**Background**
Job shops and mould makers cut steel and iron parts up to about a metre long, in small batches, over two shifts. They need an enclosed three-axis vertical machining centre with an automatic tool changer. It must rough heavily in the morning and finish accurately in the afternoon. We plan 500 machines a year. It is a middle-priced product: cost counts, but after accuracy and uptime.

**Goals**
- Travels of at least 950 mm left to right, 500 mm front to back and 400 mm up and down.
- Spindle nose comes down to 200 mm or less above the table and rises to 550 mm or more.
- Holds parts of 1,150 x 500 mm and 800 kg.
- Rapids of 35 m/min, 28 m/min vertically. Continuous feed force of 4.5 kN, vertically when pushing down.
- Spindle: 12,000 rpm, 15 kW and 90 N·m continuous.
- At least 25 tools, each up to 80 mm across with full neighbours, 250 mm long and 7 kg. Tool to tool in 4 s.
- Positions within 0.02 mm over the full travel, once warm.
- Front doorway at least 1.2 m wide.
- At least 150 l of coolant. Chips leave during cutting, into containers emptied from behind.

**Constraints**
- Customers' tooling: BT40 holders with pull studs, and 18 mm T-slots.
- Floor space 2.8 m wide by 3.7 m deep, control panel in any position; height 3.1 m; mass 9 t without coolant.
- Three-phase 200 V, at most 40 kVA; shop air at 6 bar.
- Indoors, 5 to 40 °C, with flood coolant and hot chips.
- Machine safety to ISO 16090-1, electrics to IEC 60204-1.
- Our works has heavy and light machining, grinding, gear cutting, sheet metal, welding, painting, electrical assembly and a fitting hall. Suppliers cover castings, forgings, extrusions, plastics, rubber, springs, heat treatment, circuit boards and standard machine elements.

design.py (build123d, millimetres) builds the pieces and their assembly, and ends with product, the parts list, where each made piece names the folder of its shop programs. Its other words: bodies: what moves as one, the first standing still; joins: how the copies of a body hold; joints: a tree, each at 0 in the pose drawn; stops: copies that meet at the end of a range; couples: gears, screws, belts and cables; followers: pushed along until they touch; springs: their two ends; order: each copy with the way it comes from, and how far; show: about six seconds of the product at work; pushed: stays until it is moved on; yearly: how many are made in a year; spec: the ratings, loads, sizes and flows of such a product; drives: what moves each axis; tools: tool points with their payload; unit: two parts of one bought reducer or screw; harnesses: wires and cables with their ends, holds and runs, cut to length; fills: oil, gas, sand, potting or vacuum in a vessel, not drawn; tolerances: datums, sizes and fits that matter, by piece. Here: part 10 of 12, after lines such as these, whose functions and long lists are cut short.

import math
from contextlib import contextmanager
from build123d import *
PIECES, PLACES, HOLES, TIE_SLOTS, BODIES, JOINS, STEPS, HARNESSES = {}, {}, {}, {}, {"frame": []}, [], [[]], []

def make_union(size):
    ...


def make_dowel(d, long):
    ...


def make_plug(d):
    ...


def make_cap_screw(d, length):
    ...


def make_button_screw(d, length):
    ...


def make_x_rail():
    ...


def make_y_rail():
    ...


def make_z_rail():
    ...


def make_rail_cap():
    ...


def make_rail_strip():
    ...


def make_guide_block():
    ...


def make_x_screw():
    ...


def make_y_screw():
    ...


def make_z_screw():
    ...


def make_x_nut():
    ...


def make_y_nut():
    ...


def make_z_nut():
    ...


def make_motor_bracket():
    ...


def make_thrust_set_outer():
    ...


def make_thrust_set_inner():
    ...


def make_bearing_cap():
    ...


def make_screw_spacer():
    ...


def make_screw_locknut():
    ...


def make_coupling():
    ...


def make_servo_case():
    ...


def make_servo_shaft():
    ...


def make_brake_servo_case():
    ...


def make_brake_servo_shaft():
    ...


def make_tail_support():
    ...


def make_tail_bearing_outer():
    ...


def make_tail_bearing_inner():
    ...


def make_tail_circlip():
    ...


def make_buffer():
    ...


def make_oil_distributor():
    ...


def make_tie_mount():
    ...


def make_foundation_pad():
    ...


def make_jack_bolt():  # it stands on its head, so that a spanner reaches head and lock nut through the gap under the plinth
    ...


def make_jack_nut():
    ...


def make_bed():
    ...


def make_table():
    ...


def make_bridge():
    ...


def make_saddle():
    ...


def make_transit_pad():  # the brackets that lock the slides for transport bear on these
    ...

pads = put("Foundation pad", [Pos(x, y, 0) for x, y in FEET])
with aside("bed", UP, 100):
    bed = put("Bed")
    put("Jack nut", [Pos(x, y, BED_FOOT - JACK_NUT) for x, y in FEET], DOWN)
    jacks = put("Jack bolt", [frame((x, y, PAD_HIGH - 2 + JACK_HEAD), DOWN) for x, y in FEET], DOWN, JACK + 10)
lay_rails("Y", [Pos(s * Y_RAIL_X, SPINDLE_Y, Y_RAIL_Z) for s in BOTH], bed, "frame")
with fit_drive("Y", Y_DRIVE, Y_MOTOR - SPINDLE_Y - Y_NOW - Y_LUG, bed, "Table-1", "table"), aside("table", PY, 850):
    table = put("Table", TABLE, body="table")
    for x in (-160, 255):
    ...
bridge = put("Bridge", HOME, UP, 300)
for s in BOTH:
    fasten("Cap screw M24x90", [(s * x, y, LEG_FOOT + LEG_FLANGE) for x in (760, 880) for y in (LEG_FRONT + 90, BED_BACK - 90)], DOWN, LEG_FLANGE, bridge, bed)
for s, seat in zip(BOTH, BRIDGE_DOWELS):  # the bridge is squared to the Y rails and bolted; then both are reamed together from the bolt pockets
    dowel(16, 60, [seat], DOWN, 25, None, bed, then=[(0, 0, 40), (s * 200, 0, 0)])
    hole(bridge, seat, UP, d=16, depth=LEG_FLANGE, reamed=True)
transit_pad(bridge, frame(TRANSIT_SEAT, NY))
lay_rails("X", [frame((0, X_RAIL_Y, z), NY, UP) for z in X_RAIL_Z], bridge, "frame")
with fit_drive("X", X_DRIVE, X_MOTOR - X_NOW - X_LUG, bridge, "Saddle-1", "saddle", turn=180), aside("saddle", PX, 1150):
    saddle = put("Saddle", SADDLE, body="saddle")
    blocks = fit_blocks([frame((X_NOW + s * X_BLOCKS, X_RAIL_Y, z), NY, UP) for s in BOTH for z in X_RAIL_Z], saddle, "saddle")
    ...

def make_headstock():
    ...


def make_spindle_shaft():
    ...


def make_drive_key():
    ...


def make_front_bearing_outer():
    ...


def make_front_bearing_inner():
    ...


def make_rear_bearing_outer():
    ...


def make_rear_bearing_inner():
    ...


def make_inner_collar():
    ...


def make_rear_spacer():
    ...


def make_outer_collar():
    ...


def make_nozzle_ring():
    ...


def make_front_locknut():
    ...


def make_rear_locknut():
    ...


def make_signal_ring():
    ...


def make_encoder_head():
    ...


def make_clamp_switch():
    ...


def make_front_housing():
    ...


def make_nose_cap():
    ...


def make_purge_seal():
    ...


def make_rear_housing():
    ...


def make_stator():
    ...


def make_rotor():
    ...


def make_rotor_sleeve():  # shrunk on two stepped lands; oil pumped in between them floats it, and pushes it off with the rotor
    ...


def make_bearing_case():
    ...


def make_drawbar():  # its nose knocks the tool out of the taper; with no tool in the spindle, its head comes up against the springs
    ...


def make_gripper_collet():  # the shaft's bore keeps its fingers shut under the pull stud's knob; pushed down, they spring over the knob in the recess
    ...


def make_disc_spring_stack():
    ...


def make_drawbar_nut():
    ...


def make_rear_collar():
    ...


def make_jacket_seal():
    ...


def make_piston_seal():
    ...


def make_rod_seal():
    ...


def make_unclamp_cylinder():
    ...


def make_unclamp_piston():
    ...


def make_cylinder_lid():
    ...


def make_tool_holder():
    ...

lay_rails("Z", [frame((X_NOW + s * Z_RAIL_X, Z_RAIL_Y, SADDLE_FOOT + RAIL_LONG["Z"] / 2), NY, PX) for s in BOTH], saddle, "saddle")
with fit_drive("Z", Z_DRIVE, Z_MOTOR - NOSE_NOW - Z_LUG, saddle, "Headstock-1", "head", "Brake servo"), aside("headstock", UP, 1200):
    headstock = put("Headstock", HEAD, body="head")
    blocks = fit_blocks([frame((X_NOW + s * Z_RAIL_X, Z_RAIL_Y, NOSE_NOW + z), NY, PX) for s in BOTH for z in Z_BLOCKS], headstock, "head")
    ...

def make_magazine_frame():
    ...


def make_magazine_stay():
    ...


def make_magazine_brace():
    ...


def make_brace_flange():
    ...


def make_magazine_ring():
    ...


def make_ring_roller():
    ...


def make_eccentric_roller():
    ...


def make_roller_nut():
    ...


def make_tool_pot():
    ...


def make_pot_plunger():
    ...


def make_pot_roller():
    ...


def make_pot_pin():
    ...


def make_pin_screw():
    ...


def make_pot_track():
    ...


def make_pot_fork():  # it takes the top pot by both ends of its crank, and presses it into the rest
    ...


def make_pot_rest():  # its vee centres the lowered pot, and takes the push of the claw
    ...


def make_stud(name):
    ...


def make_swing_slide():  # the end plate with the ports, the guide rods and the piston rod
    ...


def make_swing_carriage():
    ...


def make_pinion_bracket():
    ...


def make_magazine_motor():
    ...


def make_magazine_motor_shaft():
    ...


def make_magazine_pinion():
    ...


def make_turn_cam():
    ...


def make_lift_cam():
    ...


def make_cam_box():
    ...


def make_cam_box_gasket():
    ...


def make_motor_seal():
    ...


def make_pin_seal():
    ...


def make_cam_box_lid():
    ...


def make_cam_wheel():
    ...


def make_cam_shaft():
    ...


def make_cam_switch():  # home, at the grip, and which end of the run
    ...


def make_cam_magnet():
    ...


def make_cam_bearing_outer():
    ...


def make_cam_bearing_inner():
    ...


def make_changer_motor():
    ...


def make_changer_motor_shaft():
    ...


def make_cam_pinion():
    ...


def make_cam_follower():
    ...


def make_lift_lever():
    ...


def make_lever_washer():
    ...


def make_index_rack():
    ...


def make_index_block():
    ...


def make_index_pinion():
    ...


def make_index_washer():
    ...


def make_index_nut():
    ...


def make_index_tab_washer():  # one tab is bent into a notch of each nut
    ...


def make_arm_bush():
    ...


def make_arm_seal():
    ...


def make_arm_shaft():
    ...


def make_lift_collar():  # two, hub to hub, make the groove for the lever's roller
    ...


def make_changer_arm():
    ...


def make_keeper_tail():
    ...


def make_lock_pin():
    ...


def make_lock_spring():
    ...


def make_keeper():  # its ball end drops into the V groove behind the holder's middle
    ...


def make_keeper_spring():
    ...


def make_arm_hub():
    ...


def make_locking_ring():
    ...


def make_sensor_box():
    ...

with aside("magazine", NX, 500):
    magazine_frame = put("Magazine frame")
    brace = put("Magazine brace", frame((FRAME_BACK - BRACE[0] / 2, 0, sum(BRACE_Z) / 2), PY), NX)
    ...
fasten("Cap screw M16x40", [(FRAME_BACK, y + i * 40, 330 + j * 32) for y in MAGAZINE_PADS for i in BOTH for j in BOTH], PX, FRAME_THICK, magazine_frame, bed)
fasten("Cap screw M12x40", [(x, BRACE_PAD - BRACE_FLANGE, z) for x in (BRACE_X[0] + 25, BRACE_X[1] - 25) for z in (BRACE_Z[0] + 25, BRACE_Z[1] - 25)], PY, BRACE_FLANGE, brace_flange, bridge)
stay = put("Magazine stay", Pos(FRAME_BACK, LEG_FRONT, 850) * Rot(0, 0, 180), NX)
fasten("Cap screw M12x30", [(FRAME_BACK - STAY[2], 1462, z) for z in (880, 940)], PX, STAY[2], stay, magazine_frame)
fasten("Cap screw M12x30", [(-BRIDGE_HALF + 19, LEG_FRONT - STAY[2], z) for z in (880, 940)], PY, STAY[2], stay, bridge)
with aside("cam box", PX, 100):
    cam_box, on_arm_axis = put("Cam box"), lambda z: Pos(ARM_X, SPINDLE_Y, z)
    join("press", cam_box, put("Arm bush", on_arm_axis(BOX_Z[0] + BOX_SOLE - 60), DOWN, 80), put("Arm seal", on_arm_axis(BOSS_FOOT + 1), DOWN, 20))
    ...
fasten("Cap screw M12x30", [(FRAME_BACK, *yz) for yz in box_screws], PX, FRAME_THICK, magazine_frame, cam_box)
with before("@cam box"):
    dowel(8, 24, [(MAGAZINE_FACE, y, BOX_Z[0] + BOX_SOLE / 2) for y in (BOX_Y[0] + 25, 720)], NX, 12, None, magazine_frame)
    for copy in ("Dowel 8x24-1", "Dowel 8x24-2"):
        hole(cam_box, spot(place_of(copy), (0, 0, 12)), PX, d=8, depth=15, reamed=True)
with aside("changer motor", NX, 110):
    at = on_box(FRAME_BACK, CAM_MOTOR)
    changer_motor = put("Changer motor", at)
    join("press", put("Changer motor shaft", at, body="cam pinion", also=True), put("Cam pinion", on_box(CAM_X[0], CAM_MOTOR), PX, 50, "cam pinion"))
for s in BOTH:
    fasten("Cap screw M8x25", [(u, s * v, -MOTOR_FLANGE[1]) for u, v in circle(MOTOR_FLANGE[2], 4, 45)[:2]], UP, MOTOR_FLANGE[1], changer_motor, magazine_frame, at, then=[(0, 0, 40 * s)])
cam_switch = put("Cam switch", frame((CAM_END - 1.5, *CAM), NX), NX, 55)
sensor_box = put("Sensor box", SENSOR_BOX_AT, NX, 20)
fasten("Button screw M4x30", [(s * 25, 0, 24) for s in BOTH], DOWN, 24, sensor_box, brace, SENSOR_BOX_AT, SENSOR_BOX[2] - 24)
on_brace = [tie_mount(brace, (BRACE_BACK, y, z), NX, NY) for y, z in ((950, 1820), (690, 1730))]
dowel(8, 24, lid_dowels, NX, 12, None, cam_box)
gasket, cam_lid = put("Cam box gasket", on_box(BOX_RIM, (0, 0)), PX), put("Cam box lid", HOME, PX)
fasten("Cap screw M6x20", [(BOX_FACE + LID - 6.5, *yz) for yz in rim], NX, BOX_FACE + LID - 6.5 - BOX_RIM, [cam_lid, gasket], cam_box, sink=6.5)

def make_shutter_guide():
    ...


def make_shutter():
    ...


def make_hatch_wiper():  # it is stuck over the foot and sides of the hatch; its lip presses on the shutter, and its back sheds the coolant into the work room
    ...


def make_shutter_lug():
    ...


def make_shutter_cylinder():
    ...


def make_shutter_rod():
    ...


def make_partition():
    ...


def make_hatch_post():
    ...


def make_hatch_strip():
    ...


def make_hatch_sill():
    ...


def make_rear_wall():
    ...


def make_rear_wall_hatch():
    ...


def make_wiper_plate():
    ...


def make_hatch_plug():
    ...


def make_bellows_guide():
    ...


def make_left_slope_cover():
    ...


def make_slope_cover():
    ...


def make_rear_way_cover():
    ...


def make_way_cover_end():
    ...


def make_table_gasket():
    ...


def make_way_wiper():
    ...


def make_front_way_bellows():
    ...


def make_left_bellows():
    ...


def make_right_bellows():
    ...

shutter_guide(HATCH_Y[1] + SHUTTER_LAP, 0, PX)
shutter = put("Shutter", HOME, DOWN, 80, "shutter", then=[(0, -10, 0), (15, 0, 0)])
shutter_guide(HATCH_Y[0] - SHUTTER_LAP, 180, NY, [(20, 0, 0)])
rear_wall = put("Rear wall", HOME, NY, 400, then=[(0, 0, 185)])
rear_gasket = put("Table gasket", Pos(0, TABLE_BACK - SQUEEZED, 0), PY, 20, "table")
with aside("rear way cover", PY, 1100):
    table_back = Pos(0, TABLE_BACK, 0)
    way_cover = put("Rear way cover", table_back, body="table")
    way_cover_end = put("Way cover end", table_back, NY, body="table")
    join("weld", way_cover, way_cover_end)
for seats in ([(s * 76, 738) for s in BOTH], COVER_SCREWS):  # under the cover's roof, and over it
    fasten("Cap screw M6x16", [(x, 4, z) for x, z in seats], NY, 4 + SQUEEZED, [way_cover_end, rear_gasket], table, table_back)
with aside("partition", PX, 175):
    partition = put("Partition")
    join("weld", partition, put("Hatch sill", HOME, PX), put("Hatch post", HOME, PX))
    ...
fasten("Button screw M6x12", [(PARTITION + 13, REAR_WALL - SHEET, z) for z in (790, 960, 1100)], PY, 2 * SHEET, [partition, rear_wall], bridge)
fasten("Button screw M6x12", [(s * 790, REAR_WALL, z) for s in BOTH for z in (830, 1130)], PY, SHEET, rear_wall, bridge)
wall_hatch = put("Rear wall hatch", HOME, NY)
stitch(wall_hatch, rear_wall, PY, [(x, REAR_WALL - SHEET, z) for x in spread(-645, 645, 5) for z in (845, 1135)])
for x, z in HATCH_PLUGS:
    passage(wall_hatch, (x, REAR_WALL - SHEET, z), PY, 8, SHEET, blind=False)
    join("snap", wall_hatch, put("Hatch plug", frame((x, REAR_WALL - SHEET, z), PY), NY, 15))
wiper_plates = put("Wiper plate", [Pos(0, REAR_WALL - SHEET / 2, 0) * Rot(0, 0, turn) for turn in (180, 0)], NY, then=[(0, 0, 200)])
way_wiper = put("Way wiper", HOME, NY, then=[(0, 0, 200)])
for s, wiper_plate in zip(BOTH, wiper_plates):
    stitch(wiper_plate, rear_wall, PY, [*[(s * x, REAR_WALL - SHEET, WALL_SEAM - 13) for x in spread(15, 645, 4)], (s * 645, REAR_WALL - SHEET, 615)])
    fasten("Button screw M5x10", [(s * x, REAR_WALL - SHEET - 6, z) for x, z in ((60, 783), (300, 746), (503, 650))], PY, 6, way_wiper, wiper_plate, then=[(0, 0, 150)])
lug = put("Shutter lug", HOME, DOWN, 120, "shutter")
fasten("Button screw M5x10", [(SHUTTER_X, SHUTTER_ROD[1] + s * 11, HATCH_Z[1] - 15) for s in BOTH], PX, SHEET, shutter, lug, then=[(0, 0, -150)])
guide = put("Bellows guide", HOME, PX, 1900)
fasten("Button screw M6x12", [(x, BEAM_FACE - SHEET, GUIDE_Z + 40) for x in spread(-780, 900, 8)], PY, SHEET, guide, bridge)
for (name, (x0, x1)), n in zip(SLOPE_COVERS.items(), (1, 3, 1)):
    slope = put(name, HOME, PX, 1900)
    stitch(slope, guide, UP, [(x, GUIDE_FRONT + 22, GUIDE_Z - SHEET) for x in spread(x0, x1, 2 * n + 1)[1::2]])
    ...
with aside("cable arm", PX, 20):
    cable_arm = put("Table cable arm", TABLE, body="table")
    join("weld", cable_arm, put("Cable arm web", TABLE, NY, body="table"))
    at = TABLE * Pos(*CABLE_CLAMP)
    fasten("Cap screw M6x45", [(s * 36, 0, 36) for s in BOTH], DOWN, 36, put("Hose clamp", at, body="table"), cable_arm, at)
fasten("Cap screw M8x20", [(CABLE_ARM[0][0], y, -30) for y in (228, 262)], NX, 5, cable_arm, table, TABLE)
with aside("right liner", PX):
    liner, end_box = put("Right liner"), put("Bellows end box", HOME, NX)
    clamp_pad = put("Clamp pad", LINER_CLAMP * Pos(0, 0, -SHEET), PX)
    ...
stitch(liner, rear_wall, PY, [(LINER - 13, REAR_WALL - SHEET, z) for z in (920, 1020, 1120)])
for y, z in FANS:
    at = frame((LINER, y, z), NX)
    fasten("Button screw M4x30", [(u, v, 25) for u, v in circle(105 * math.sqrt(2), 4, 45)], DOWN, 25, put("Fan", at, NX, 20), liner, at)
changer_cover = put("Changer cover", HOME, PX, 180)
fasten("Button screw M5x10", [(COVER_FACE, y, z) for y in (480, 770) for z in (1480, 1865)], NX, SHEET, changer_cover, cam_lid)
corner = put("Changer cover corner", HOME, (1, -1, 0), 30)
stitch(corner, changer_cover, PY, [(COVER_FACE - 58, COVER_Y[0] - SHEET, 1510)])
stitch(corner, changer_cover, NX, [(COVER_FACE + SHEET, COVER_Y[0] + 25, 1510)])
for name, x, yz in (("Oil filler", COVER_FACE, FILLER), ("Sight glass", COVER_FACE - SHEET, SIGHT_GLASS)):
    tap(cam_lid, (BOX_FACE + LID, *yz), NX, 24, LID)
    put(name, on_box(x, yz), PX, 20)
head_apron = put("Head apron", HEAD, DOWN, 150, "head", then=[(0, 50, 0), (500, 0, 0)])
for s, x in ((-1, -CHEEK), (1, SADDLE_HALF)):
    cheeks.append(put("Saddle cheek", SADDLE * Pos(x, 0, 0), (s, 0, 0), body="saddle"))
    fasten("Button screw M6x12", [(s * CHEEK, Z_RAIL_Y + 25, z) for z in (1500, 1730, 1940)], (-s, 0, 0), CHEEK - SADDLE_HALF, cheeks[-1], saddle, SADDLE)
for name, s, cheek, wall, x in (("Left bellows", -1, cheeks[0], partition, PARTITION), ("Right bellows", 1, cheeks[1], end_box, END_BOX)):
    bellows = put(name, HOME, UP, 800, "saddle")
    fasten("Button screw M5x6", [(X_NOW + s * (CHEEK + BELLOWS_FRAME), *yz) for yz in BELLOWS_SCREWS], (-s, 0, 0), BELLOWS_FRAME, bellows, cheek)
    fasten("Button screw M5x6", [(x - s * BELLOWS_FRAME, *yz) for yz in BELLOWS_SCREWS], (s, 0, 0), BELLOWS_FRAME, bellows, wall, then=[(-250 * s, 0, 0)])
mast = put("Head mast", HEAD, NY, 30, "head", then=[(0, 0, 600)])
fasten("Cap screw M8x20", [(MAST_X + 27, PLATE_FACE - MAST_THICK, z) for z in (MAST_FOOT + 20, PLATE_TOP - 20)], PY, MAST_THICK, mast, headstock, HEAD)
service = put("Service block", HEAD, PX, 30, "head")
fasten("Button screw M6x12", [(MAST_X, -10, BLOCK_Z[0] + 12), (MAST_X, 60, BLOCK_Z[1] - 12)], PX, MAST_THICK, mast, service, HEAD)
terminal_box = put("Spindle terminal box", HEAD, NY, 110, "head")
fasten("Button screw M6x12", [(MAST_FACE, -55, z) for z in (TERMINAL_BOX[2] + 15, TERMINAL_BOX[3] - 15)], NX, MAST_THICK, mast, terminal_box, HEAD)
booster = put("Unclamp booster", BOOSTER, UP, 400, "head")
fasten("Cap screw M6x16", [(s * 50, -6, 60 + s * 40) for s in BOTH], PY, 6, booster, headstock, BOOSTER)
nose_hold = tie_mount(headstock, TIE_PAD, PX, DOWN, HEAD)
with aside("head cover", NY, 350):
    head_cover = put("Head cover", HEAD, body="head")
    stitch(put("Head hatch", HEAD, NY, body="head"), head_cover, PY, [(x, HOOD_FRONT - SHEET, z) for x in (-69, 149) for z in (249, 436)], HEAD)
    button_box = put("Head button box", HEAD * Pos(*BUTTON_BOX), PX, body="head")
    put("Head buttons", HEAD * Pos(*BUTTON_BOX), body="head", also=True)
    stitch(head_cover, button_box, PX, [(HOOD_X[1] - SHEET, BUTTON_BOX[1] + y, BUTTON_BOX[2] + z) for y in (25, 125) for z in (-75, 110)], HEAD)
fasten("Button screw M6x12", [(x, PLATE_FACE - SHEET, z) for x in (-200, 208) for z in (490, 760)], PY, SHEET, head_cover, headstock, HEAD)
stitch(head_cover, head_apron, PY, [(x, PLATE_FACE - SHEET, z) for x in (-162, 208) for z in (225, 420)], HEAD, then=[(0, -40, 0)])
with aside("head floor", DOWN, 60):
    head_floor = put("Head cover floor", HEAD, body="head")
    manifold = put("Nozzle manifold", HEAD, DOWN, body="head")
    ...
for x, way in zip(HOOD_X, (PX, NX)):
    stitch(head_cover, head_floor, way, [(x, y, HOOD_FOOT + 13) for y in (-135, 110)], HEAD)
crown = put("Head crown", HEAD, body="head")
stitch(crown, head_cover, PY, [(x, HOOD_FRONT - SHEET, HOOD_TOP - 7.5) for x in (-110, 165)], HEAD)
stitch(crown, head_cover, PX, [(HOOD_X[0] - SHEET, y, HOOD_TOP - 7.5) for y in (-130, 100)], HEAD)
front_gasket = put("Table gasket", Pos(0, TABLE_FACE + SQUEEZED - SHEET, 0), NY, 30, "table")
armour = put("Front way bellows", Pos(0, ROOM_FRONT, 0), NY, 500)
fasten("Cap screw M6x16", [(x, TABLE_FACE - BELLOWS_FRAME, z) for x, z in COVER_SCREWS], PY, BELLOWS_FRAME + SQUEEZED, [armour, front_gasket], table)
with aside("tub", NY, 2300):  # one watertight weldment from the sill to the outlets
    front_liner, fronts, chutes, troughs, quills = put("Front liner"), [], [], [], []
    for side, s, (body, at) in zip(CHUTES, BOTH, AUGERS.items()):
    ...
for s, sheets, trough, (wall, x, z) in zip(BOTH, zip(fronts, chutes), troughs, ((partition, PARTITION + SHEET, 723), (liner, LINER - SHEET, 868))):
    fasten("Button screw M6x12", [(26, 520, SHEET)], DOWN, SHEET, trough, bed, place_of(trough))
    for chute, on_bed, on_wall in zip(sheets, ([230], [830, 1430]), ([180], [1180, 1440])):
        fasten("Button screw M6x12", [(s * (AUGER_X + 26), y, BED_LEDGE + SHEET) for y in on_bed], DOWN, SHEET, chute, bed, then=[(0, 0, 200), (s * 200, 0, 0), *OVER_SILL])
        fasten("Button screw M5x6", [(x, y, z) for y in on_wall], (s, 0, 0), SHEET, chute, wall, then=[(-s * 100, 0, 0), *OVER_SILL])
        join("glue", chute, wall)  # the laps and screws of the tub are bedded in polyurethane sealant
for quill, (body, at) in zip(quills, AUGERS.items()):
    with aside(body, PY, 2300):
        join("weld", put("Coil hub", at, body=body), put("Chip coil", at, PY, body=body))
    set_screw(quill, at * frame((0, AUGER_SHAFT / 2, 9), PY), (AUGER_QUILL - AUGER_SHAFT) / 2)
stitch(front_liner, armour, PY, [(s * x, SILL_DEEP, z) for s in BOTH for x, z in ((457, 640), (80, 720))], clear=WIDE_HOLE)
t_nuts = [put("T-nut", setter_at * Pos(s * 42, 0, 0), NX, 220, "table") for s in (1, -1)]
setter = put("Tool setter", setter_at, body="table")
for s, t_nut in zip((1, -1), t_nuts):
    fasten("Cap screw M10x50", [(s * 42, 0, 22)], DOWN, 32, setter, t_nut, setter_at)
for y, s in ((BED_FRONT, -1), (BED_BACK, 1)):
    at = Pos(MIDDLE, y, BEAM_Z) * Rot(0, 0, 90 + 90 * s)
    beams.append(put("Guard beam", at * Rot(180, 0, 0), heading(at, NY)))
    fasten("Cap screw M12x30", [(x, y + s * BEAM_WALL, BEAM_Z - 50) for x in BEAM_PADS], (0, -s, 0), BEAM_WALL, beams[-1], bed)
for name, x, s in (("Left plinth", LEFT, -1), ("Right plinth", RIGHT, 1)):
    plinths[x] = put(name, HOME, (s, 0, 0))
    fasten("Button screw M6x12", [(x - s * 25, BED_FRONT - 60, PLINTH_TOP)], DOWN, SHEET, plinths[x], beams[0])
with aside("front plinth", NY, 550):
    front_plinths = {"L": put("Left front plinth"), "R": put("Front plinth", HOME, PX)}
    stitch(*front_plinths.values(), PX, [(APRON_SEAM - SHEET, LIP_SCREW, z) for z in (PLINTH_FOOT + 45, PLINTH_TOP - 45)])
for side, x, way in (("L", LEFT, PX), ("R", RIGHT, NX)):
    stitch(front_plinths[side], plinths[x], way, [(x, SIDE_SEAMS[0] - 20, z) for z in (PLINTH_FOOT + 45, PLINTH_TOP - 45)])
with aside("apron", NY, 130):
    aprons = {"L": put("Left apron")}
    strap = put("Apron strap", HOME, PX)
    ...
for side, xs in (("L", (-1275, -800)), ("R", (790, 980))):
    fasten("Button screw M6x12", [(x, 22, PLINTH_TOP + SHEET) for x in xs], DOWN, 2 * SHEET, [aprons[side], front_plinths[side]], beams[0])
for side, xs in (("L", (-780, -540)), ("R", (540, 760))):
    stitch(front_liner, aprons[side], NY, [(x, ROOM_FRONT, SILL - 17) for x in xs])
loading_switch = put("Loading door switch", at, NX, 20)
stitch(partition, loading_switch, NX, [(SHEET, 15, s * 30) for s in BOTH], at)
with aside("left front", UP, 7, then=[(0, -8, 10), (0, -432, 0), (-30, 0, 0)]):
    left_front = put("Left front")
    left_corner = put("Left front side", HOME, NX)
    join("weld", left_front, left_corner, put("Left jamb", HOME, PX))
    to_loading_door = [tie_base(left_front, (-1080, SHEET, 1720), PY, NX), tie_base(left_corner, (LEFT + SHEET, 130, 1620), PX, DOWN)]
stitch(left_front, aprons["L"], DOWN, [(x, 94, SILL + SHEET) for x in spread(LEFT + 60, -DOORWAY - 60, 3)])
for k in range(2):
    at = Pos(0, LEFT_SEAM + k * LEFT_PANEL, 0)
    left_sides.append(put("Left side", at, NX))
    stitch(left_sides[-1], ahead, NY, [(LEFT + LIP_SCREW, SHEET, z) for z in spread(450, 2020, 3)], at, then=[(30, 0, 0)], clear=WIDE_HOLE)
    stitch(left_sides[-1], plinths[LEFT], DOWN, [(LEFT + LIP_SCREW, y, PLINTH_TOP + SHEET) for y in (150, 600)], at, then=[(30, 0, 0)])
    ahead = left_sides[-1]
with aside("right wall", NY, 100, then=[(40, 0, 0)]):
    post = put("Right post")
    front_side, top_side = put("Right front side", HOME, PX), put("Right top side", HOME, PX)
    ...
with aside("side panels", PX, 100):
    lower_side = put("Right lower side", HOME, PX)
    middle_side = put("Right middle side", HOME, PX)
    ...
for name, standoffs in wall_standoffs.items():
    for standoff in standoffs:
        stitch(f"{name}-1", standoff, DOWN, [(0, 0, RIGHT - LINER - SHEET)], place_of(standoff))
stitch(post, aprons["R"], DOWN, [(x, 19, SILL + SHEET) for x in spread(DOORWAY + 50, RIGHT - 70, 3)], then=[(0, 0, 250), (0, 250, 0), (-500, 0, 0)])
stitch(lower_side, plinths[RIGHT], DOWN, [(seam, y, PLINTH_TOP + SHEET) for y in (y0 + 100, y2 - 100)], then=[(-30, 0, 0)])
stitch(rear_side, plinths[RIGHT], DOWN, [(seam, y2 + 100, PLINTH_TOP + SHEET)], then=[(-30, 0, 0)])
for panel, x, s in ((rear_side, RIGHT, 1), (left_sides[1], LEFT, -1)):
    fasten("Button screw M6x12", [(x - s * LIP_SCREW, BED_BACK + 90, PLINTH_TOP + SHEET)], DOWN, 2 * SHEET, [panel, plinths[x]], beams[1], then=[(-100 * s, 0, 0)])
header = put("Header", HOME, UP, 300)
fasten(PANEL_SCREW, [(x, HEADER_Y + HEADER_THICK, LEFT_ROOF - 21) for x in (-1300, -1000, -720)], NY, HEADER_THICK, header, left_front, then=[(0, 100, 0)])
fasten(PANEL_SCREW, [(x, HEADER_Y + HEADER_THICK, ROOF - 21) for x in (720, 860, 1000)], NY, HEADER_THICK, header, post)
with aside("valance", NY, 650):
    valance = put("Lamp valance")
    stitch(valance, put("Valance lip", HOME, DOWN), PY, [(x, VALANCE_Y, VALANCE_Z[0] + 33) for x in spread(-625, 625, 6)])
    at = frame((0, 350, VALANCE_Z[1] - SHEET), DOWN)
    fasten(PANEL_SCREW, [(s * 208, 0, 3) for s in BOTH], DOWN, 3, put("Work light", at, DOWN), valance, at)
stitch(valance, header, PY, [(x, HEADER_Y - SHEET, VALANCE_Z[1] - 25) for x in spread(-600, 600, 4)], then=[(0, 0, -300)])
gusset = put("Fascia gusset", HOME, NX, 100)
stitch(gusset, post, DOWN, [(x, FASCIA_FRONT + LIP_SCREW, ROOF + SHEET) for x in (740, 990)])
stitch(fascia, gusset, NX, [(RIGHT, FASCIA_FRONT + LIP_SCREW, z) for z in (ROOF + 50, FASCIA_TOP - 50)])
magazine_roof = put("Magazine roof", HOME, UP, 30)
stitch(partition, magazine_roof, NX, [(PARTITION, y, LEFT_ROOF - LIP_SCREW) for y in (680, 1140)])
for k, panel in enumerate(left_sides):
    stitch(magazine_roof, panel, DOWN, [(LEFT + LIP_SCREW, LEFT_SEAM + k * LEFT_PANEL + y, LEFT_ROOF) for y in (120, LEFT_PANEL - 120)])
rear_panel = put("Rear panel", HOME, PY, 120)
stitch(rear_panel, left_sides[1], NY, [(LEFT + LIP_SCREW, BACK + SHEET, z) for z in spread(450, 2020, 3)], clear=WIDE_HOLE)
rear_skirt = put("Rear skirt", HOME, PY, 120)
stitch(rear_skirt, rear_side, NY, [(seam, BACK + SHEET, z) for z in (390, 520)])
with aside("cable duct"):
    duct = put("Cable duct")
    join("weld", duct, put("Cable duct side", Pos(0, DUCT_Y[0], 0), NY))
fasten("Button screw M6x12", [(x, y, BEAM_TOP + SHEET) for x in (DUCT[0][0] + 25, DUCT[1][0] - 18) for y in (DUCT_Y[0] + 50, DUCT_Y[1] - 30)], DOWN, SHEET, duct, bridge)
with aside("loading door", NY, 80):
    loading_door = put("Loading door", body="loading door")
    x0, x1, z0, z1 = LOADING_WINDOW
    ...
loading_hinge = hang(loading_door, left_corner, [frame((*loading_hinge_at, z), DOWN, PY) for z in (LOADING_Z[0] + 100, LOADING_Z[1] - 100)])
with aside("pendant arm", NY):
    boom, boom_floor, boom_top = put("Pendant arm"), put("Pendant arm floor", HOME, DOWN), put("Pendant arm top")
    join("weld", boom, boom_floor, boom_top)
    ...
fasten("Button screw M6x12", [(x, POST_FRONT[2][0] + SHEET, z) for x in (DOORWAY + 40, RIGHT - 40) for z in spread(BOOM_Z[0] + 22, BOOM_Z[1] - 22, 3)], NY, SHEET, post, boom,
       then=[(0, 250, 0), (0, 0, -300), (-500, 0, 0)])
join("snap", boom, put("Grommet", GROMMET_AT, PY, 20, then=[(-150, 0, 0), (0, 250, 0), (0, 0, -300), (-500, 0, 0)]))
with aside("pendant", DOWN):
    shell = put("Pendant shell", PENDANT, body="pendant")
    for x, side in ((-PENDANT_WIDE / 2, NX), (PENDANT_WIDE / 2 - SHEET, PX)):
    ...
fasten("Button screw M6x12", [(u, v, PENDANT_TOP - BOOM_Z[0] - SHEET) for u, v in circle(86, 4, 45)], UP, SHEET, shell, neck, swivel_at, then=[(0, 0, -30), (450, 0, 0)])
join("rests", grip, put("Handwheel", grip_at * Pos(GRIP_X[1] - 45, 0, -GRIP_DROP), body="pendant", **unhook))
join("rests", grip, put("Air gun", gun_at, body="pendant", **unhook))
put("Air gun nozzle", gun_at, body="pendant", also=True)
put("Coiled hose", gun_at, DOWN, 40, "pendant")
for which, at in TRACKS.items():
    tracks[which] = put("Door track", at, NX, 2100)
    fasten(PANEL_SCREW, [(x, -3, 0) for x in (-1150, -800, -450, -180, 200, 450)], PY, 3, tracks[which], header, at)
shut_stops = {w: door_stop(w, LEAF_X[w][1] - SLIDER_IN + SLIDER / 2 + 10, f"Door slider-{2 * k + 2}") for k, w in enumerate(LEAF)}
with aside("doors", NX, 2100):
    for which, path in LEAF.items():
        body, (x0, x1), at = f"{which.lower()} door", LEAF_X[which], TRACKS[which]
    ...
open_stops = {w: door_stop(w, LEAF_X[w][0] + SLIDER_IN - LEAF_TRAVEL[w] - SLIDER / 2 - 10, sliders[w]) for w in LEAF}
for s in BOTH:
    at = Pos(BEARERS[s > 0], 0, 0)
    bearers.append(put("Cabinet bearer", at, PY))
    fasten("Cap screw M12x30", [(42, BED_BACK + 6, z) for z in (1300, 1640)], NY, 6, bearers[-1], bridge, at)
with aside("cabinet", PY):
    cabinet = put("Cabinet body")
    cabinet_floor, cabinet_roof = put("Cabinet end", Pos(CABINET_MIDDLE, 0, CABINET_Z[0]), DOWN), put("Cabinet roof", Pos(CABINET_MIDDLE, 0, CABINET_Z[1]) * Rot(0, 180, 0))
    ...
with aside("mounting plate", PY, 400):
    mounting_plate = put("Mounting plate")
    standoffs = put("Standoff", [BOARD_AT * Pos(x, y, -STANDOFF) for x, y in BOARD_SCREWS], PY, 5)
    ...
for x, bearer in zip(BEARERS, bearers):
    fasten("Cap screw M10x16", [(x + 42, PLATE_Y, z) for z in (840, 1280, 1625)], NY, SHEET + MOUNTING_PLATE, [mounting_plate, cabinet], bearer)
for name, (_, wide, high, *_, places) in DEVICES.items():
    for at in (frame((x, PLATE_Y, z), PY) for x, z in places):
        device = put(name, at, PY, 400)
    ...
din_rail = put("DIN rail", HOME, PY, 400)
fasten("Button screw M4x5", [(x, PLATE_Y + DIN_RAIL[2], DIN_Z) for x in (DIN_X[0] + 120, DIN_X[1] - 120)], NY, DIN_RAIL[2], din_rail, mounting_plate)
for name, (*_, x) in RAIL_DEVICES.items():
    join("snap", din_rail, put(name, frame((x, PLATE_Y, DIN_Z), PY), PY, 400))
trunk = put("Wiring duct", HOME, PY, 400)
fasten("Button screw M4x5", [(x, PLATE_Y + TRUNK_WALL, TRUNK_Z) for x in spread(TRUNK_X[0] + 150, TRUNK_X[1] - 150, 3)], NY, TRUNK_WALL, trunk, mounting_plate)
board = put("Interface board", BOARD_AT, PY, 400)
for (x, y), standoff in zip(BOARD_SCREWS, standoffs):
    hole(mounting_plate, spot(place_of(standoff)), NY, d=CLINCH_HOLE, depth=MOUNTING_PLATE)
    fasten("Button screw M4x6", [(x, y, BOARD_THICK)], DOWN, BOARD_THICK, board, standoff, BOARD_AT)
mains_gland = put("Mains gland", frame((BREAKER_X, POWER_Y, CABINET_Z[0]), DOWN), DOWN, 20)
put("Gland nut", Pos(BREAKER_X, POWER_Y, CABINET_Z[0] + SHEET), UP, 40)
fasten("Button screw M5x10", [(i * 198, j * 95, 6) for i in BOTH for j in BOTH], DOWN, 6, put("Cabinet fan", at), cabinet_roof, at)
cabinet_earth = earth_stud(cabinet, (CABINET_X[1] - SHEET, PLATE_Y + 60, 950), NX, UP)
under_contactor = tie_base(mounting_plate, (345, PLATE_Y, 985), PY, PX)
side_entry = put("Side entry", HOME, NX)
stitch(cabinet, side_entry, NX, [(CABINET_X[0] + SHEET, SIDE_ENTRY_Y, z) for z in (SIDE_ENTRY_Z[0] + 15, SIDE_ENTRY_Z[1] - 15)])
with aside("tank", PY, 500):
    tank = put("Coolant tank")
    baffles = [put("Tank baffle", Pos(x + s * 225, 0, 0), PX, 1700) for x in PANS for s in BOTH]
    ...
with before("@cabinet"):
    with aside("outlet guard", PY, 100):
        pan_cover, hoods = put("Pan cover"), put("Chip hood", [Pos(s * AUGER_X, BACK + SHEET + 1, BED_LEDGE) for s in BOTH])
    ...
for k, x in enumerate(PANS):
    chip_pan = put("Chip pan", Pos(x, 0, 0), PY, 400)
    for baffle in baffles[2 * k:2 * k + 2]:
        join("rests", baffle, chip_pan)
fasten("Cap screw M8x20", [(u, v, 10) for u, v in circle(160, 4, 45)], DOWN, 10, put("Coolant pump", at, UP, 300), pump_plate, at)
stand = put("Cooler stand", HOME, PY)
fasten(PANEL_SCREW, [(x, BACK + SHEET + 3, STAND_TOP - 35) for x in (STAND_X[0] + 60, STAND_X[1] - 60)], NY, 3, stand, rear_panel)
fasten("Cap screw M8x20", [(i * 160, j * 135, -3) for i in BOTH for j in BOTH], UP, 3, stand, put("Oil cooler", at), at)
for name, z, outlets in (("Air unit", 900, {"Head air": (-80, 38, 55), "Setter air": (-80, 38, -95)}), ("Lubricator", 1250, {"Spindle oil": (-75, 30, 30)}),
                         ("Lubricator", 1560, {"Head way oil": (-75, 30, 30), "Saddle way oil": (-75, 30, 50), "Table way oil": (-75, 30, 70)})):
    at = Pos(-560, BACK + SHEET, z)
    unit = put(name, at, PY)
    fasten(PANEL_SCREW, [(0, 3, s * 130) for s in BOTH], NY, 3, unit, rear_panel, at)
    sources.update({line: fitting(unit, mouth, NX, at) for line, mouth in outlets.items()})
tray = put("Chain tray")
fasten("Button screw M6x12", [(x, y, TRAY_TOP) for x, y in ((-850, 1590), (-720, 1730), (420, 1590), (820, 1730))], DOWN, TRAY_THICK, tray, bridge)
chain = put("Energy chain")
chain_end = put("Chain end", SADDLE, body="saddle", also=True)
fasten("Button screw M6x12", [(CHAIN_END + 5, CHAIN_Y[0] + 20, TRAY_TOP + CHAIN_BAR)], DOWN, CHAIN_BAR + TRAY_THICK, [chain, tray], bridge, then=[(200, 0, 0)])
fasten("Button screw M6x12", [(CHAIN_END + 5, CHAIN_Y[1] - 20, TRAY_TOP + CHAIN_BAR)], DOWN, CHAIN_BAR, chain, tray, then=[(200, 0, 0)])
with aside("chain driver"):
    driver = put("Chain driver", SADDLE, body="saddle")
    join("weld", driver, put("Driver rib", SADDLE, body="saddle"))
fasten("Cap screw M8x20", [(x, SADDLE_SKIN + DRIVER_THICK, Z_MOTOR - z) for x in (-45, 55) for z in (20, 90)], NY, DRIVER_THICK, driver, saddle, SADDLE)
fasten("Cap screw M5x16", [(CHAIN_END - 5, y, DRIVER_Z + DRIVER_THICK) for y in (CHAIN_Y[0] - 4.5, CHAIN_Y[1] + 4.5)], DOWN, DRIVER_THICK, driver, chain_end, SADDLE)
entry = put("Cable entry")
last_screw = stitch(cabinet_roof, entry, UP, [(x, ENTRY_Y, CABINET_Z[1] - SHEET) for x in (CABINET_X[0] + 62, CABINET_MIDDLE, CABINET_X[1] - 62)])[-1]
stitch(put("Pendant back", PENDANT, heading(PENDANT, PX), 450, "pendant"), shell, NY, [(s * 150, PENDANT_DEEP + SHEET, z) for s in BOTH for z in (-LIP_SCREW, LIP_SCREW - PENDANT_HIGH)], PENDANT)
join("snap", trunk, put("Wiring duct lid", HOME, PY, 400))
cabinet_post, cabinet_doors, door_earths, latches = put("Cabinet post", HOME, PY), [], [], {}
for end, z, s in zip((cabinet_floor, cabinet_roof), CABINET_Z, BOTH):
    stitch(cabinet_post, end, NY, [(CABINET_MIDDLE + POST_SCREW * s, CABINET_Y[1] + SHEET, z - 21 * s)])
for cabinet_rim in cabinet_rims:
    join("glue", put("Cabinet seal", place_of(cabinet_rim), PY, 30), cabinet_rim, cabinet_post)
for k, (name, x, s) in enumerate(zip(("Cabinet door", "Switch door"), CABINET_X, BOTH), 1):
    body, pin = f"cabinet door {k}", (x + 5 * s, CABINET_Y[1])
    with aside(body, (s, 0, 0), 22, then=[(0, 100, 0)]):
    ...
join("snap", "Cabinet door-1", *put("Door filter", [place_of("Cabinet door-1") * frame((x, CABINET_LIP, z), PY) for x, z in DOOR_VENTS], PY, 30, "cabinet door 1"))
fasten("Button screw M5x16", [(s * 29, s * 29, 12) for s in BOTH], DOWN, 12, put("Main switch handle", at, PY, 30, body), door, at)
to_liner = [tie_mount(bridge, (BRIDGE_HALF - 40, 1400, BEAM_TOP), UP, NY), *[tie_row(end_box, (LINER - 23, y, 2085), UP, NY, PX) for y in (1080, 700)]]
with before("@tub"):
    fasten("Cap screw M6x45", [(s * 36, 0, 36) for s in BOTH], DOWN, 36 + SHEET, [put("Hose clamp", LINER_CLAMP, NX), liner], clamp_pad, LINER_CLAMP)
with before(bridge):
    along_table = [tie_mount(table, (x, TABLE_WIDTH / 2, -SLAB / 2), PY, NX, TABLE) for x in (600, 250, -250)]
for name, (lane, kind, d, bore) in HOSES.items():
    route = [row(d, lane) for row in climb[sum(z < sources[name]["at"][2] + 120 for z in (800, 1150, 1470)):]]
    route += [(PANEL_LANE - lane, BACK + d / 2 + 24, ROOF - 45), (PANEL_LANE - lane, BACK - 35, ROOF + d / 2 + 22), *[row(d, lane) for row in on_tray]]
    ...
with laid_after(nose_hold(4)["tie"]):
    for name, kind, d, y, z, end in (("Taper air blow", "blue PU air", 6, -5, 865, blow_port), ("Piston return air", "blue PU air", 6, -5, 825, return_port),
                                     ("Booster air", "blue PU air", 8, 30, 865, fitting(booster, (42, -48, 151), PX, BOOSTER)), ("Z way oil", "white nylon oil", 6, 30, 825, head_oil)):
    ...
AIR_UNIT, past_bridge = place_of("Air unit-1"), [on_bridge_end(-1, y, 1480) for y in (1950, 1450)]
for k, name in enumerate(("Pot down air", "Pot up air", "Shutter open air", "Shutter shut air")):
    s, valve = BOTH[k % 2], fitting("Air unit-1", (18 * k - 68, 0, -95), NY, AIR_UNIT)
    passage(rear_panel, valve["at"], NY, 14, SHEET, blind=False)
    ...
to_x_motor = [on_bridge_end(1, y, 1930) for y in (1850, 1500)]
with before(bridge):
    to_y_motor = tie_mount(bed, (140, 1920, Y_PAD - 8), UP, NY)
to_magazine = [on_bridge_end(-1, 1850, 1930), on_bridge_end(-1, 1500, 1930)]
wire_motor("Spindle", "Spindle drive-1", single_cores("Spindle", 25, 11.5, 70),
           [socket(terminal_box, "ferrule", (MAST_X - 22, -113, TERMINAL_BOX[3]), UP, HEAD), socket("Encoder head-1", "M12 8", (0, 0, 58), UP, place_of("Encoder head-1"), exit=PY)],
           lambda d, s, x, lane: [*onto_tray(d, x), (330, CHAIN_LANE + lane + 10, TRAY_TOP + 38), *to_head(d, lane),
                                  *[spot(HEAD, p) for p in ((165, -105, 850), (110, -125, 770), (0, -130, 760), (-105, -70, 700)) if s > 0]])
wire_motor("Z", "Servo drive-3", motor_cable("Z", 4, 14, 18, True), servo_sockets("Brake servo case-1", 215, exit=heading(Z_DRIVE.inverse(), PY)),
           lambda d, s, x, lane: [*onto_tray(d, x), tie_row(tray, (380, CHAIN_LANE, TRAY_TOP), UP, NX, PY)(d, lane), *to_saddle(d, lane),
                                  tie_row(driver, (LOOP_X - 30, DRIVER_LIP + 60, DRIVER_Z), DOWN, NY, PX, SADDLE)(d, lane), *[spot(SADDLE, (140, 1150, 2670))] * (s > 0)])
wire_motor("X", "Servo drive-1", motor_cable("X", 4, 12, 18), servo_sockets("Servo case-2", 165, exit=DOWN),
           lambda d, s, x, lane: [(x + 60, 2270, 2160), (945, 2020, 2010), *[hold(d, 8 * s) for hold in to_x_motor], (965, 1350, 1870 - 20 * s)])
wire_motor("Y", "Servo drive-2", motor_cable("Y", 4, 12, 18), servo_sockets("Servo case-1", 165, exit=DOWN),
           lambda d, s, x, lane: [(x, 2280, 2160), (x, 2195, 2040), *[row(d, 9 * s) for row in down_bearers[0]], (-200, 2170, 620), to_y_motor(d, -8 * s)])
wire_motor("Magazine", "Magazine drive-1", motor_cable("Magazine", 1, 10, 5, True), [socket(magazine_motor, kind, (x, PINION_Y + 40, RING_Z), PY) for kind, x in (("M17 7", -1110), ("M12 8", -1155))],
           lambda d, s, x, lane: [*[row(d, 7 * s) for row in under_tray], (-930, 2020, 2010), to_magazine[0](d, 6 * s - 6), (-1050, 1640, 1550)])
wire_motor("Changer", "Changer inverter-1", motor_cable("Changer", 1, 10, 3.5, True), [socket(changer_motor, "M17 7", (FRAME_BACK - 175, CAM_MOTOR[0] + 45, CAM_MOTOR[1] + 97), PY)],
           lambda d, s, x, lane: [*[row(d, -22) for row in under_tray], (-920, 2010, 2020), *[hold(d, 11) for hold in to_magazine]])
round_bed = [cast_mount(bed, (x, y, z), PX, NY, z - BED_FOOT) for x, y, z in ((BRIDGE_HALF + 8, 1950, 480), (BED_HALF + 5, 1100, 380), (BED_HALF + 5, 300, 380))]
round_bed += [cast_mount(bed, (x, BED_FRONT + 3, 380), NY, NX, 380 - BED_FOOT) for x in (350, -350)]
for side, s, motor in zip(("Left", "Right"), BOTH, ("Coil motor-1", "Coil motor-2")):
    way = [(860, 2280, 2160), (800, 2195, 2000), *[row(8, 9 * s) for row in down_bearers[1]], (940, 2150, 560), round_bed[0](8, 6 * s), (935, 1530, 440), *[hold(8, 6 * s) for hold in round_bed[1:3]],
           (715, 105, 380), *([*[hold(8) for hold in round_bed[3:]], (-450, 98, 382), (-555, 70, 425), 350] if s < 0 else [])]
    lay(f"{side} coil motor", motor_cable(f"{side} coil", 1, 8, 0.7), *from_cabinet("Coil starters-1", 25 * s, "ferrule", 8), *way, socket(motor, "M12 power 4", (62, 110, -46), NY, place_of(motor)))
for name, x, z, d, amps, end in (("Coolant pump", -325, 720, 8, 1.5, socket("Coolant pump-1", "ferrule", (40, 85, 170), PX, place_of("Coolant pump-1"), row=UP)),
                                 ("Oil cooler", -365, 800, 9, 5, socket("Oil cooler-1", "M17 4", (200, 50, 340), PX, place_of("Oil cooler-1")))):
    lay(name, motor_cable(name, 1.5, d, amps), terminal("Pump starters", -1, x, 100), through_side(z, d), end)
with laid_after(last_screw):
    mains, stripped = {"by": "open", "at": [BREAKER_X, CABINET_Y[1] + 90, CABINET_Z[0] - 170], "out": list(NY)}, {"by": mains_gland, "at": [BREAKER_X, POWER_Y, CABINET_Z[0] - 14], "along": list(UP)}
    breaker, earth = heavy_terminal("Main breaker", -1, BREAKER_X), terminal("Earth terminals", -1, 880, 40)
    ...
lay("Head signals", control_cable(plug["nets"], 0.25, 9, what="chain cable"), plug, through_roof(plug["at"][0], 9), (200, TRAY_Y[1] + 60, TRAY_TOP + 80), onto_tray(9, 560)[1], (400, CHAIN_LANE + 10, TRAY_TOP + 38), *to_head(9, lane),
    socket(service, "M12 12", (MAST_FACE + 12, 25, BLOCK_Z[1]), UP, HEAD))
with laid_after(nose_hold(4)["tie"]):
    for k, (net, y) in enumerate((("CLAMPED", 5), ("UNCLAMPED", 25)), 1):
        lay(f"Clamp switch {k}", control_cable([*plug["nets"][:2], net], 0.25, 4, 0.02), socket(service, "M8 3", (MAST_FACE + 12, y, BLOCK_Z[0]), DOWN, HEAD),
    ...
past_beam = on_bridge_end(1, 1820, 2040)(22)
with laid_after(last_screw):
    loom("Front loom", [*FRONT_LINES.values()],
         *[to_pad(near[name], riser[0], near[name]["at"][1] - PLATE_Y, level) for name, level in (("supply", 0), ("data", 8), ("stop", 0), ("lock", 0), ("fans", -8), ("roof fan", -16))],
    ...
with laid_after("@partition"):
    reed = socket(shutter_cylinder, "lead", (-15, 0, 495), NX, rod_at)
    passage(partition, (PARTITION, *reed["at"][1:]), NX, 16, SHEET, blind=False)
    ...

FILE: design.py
for harness in HARNESSES:  # what lies under the head cover is fitted before that goes on
    for item in (*harness["ends"].values(), *harness["holds"].values()):
        copy = item.get("tie") or item.get("on") or item.get("by")
        if "after" not in harness and copy in BODIES["head"] and item is not coolant_inlet:
            item["after"] = nose_hold(4)["tie"]


def placed(name, piece):
    return [place * piece for place in PLACES[name]]


if __name__ == "__main__":
    assembly = Compound(children=[
        *placed("Left bellows", make_left_bellows()),  # Left bellows
        *placed("Right bellows", make_right_bellows()),  # Right bellows
        *placed("Front way bellows", make_front_way_bellows()),  # Front way bellows
        *placed("Foundation pad", make_foundation_pad()),  # Foundation pad
        *placed("Bed", make_bed()),  # Bed
        *placed("Jack nut", make_jack_nut()),  # Jack nut
        *placed("Jack bolt", make_jack_bolt()),  # Jack bolt
        *placed("Y rail", make_y_rail()),  # Y rail
        *placed("Cap screw M12x40", make_cap_screw(12, 40)),  # Cap screw M12x40
        *placed("Rail cap", make_rail_cap()),  # Rail cap
        *placed("Tail support", make_tail_support()),  # Tail support
        *placed("Cap screw M12x45", make_cap_screw(12, 45)),  # Cap screw M12x45
        *placed("Dowel 8x40", make_dowel(8, 40)),  # Dowel 8x40
        *placed("Buffer", make_buffer()),  # Buffer
        *placed("Table", make_table()),  # Table
        *placed("Transit pad", make_transit_pad()),  # Transit pad
        *placed("Cap screw M6x20", make_cap_screw(6, 20)),  # Cap screw M6x20
        *placed("Guide block", make_guide_block()),  # Guide block
        *placed("Cap screw M10x30", make_cap_screw(10, 30)),  # Cap screw M10x30
        *placed("Tie mount", make_tie_mount()),  # Tie mount
        *placed("Oil distributor", make_oil_distributor()),  # Oil distributor
        *placed("Button screw M4x30", make_button_screw(4, 30)),  # Button screw M4x30
        *placed("Y screw", make_y_screw()),  # Y screw
        *placed("Y nut", make_y_nut()),  # Y nut
        *placed("Cap screw M8x30", make_cap_screw(8, 30)),  # Cap screw M8x30
        *placed("Tail bearing outer", make_tail_bearing_outer()),  # Tail bearing outer
        *placed("Tail bearing inner", make_tail_bearing_inner()),  # Tail bearing inner
        *placed("Tail circlip", make_tail_circlip()),  # Tail circlip
        *placed("Bearing cap", make_bearing_cap()),  # Bearing cap
        *placed("Thrust set outer", make_thrust_set_outer()),  # Thrust set outer
        *placed("Thrust set inner", make_thrust_set_inner()),  # Thrust set inner
        *placed("Motor bracket", make_motor_bracket()),  # Motor bracket
        *placed("Cap screw M8x25", make_cap_screw(8, 25)),  # Cap screw M8x25
        *placed("Screw spacer", make_screw_spacer()),  # Screw spacer
        *placed("Screw locknut", make_screw_locknut()),  # Screw locknut
        *placed("Coupling", make_coupling()),  # Coupling
        *placed("Servo case", make_servo_case()),  # Servo case
        *placed("Servo shaft", make_servo_shaft()),  # Servo shaft
        *placed("Dowel 16x60", make_dowel(16, 60)),  # Dowel 16x60
        *placed("Bridge", make_bridge()),  # Bridge
        *placed("Cap screw M24x90", make_cap_screw(24, 90)),  # Cap screw M24x90
        *placed("X rail", make_x_rail()),  # X rail
        *placed("Saddle", make_saddle()),  # Saddle
        *placed("X screw", make_x_screw()),  # X screw
        *placed("X nut", make_x_nut()),  # X nut
        *placed("Z rail", make_z_rail()),  # Z rail
        *placed("Rail strip", make_rail_strip()),  # Rail strip
        *placed("Headstock", make_headstock()),  # Headstock
        *placed("Union G1_8", make_union("G1/8")),  # Union G1_8
        *placed("Front housing", make_front_housing()),  # Front housing
        *placed("Spindle shaft", make_spindle_shaft()),  # Spindle shaft
        *placed("Front bearing outer", make_front_bearing_outer()),  # Front bearing outer
        *placed("Front bearing inner", make_front_bearing_inner()),  # Front bearing inner
        *placed("Inner collar", make_inner_collar()),  # Inner collar
        *placed("Outer collar", make_outer_collar()),  # Outer collar
        *placed("Front locknut", make_front_locknut()),  # Front locknut
        *placed("Nose cap", make_nose_cap()),  # Nose cap
        *placed("Purge seal", make_purge_seal()),  # Purge seal
        *placed("Rotor sleeve", make_rotor_sleeve()),  # Rotor sleeve
        *placed("Rotor", make_rotor()),  # Rotor
        *placed("Rear housing", make_rear_housing()),  # Rear housing
        *placed("Stator", make_stator()),  # Stator
        *placed("Jacket seal", make_jacket_seal()),  # Jacket seal
        *placed("Bearing case", make_bearing_case()),  # Bearing case
        *placed("Rear bearing outer", make_rear_bearing_outer()),  # Rear bearing outer
        *placed("Rear bearing inner", make_rear_bearing_inner()),  # Rear bearing inner
        *placed("Rear spacer", make_rear_spacer()),  # Rear spacer
        *placed("Nozzle ring", make_nozzle_ring()),  # Nozzle ring
        *placed("Rear locknut", make_rear_locknut()),  # Rear locknut
        *placed("Signal ring", make_signal_ring()),  # Signal ring
        *placed("Drive key", make_drive_key()),  # Drive key
        *placed("Gripper collet", make_gripper_collet()),  # Gripper collet
        *placed("Drawbar", make_drawbar()),  # Drawbar
        *placed("Disc spring stack", make_disc_spring_stack()),  # Disc spring stack
        *placed("Drawbar nut", make_drawbar_nut()),  # Drawbar nut
        *placed("Set screw M6", make_plug(6)),  # Set screw M6
        *placed("Rear collar", make_rear_collar()),  # Rear collar
        *placed("Unclamp cylinder", make_unclamp_cylinder()),  # Unclamp cylinder
        *placed("Rod seal", make_rod_seal()),  # Rod seal
        *placed("Cap screw M10x50", make_cap_screw(10, 50)),  # Cap screw M10x50
        *placed("Unclamp piston", make_unclamp_piston()),  # Unclamp piston
        *placed("Piston seal", make_piston_seal()),  # Piston seal
        *placed("Cylinder lid", make_cylinder_lid()),  # Cylinder lid
        *placed("Union G1_4", make_union("G1/4")),  # Union G1_4
        *placed("Encoder head", make_encoder_head()),  # Encoder head
        *placed("Clamp switch", make_clamp_switch()),  # Clamp switch
        *placed("Tool holder", make_tool_holder()),  # Tool holder
        *placed("Z screw", make_z_screw()),  # Z screw
        *placed("Z nut", make_z_nut()),  # Z nut
        *placed("Brake servo case", make_brake_servo_case()),  # Brake servo case
        *placed("Brake servo shaft", make_brake_servo_shaft()),  # Brake servo shaft
        *placed("Magazine frame", make_magazine_frame()),  # Magazine frame
        *placed("Magazine brace", make_magazine_brace()),  # Magazine brace
        *placed("Brace flange", make_brace_flange()),  # Brace flange
        *placed("Magazine ring", make_magazine_ring()),  # Magazine ring
        *placed("Ring roller", make_ring_roller()),  # Ring roller
        *placed("Eccentric roller", make_eccentric_roller()),  # Eccentric roller
        *placed("Roller nut", make_roller_nut()),  # Roller nut
        *placed("Track post", make_stud("Track post")),  # Track post
        *placed("Pot track", make_pot_track()),  # Pot track
        *placed("Tool pot", make_tool_pot()),  # Tool pot
        *placed("Pot plunger", make_pot_plunger()),  # Pot plunger
        *placed("Pot roller", make_pot_roller()),  # Pot roller
        *placed("Pot pin", make_pot_pin()),  # Pot pin
        *placed("Pin screw", make_pin_screw()),  # Pin screw
        *placed("Swing slide", make_swing_slide()),  # Swing slide
        *placed("Swing carriage", make_swing_carriage()),  # Swing carriage
        *placed("Pot fork", make_pot_fork()),  # Pot fork
        *placed("Cap screw M8x20", make_cap_screw(8, 20)),  # Cap screw M8x20
        *placed("Pot rest", make_pot_rest()),  # Pot rest
        *placed("Pinion bracket", make_pinion_bracket()),  # Pinion bracket
        *placed("Magazine motor", make_magazine_motor()),  # Magazine motor
        *placed("Magazine motor shaft", make_magazine_motor_shaft()),  # Magazine motor shaft
        *placed("Magazine pinion", make_magazine_pinion()),  # Magazine pinion
        *placed("Cap screw M10x60", make_cap_screw(10, 60)),  # Cap screw M10x60
        *placed("Cap screw M16x40", make_cap_screw(16, 40)),  # Cap screw M16x40
        *placed("Magazine stay", make_magazine_stay()),  # Magazine stay
        *placed("Cap screw M12x30", make_cap_screw(12, 30)),  # Cap screw M12x30
        *placed("Cam box", make_cam_box()),  # Cam box
        *placed("Arm bush", make_arm_bush()),  # Arm bush
        *placed("Arm seal", make_arm_seal()),  # Arm seal
        *placed("Motor seal", make_motor_seal()),  # Motor seal
        *placed("Pin seal", make_pin_seal()),  # Pin seal
        *placed("Set screw M12", make_plug(12)),  # Set screw M12
        *placed("Lever washer", make_lever_washer()),  # Lever washer
        *placed("Lift lever", make_lift_lever()),  # Lift lever
        *placed("Cam follower", make_cam_follower()),  # Cam follower
        *placed("Lever post", make_stud("Lever post")),  # Lever post
        *placed("Lever pin", make_stud("Lever pin")),  # Lever pin
        *placed("Lift collar", make_lift_collar()),  # Lift collar
        *placed("Cam shaft", make_cam_shaft()),  # Cam shaft
        *placed("Cam wheel", make_cam_wheel()),  # Cam wheel
        *placed("Lift cam", make_lift_cam()),  # Lift cam
        *placed("Turn cam", make_turn_cam()),  # Turn cam
        *placed("Cap screw M6x30", make_cap_screw(6, 30)),  # Cap screw M6x30
        *placed("Cam magnet", make_cam_magnet()),  # Cam magnet
        *placed("Cam bearing outer", make_cam_bearing_outer()),  # Cam bearing outer
        *placed("Cam bearing inner", make_cam_bearing_inner()),  # Cam bearing inner
        *placed("Index block", make_index_block()),  # Index block
        *placed("Index rack", make_index_rack()),  # Index rack
        *placed("Index pinion", make_index_pinion()),  # Index pinion
        *placed("Index nut", make_index_nut()),  # Index nut
        *placed("Index washer", make_index_washer()),  # Index washer
        *placed("Index tab washer", make_index_tab_washer()),  # Index tab washer
        *placed("Arm shaft", make_arm_shaft()),  # Arm shaft
        *placed("Arm hub", make_arm_hub()),  # Arm hub
        *placed("Lock spring", make_lock_spring()),  # Lock spring
        *placed("Lock pin", make_lock_pin()),  # Lock pin
        *placed("Changer arm", make_changer_arm()),  # Changer arm
        *placed("Cap screw M8x50", make_cap_screw(8, 50)),  # Cap screw M8x50
        *placed("Keeper spring", make_keeper_spring()),  # Keeper spring
        *placed("Keeper", make_keeper()),  # Keeper
        *placed("Keeper tail", make_keeper_tail()),  # Keeper tail
        *placed("Locking ring", make_locking_ring()),  # Locking ring
        *placed("Dowel 8x24", make_dowel(8, 24)),  # Dowel 8x24
        *placed("Changer motor", make_changer_motor()),  # Changer motor
        *placed("Changer motor shaft", make_changer_motor_shaft()),  # Changer motor shaft
        *placed("Cam pinion", make_cam_pinion()),  # Cam pinion
        *placed("Cam switch", make_cam_switch()),  # Cam switch
        *placed("Sensor box", make_sensor_box()),  # Sensor box
        *placed("Cam box gasket", make_cam_box_gasket()),  # Cam box gasket
        *placed("Cam box lid", make_cam_box_lid()),  # Cam box lid
        *placed("Shutter guide", make_shutter_guide()),  # Shutter guide
        *placed("Cap screw M5x16", make_cap_screw(5, 16)),  # Cap screw M5x16
        *placed("Shutter", make_shutter()),  # Shutter
        *placed("Rear wall", make_rear_wall()),  # Rear wall
        *placed("Rear way cover", make_rear_way_cover()),  # Rear way cover
        *placed("Way cover end", make_way_cover_end()),  # Way cover end
        *placed("Table gasket", make_table_gasket()),  # Table gasket
        *placed("Cap screw M6x16", make_cap_screw(6, 16)),  # Cap screw M6x16
        *placed("Partition", make_partition()),  # Partition
        *placed("Hatch sill", make_hatch_sill()),  # Hatch sill
        *placed("Hatch post", make_hatch_post()),  # Hatch post
        *placed("Hatch wiper", make_hatch_wiper()),  # Hatch wiper
        *placed("Hatch strip", make_hatch_strip()),  # Hatch strip
        *placed("Button screw M5x6", make_button_screw(5, 6)),  # Button screw M5x6
        *placed("Shutter cylinder", make_shutter_cylinder()),  # Shutter cylinder
        *placed("Shutter rod", make_shutter_rod()),  # Shutter rod
        *placed("Button screw M5x8", make_button_screw(5, 8)),  # Button screw M5x8
        *placed("Button screw M6x12", make_button_screw(6, 12)),  # Button screw M6x12
        *placed("Rear wall hatch", make_rear_wall_hatch()),  # Rear wall hatch
        *placed("Hatch plug", make_hatch_plug()),  # Hatch plug
        *placed("Way wiper", make_way_wiper()),  # Way wiper
        *placed("Wiper plate", make_wiper_plate()),  # Wiper plate
        *placed("Button screw M5x10", make_button_screw(5, 10)),  # Button screw M5x10
        *placed("Shutter lug", make_shutter_lug()),  # Shutter lug
        *placed("Bellows guide", make_bellows_guide()),  # Bellows guide
        *placed("Left slope cover", make_left_slope_cover()),  # Left slope cover
        *placed("Slope cover", make_slope_cover()),  # Slope cover
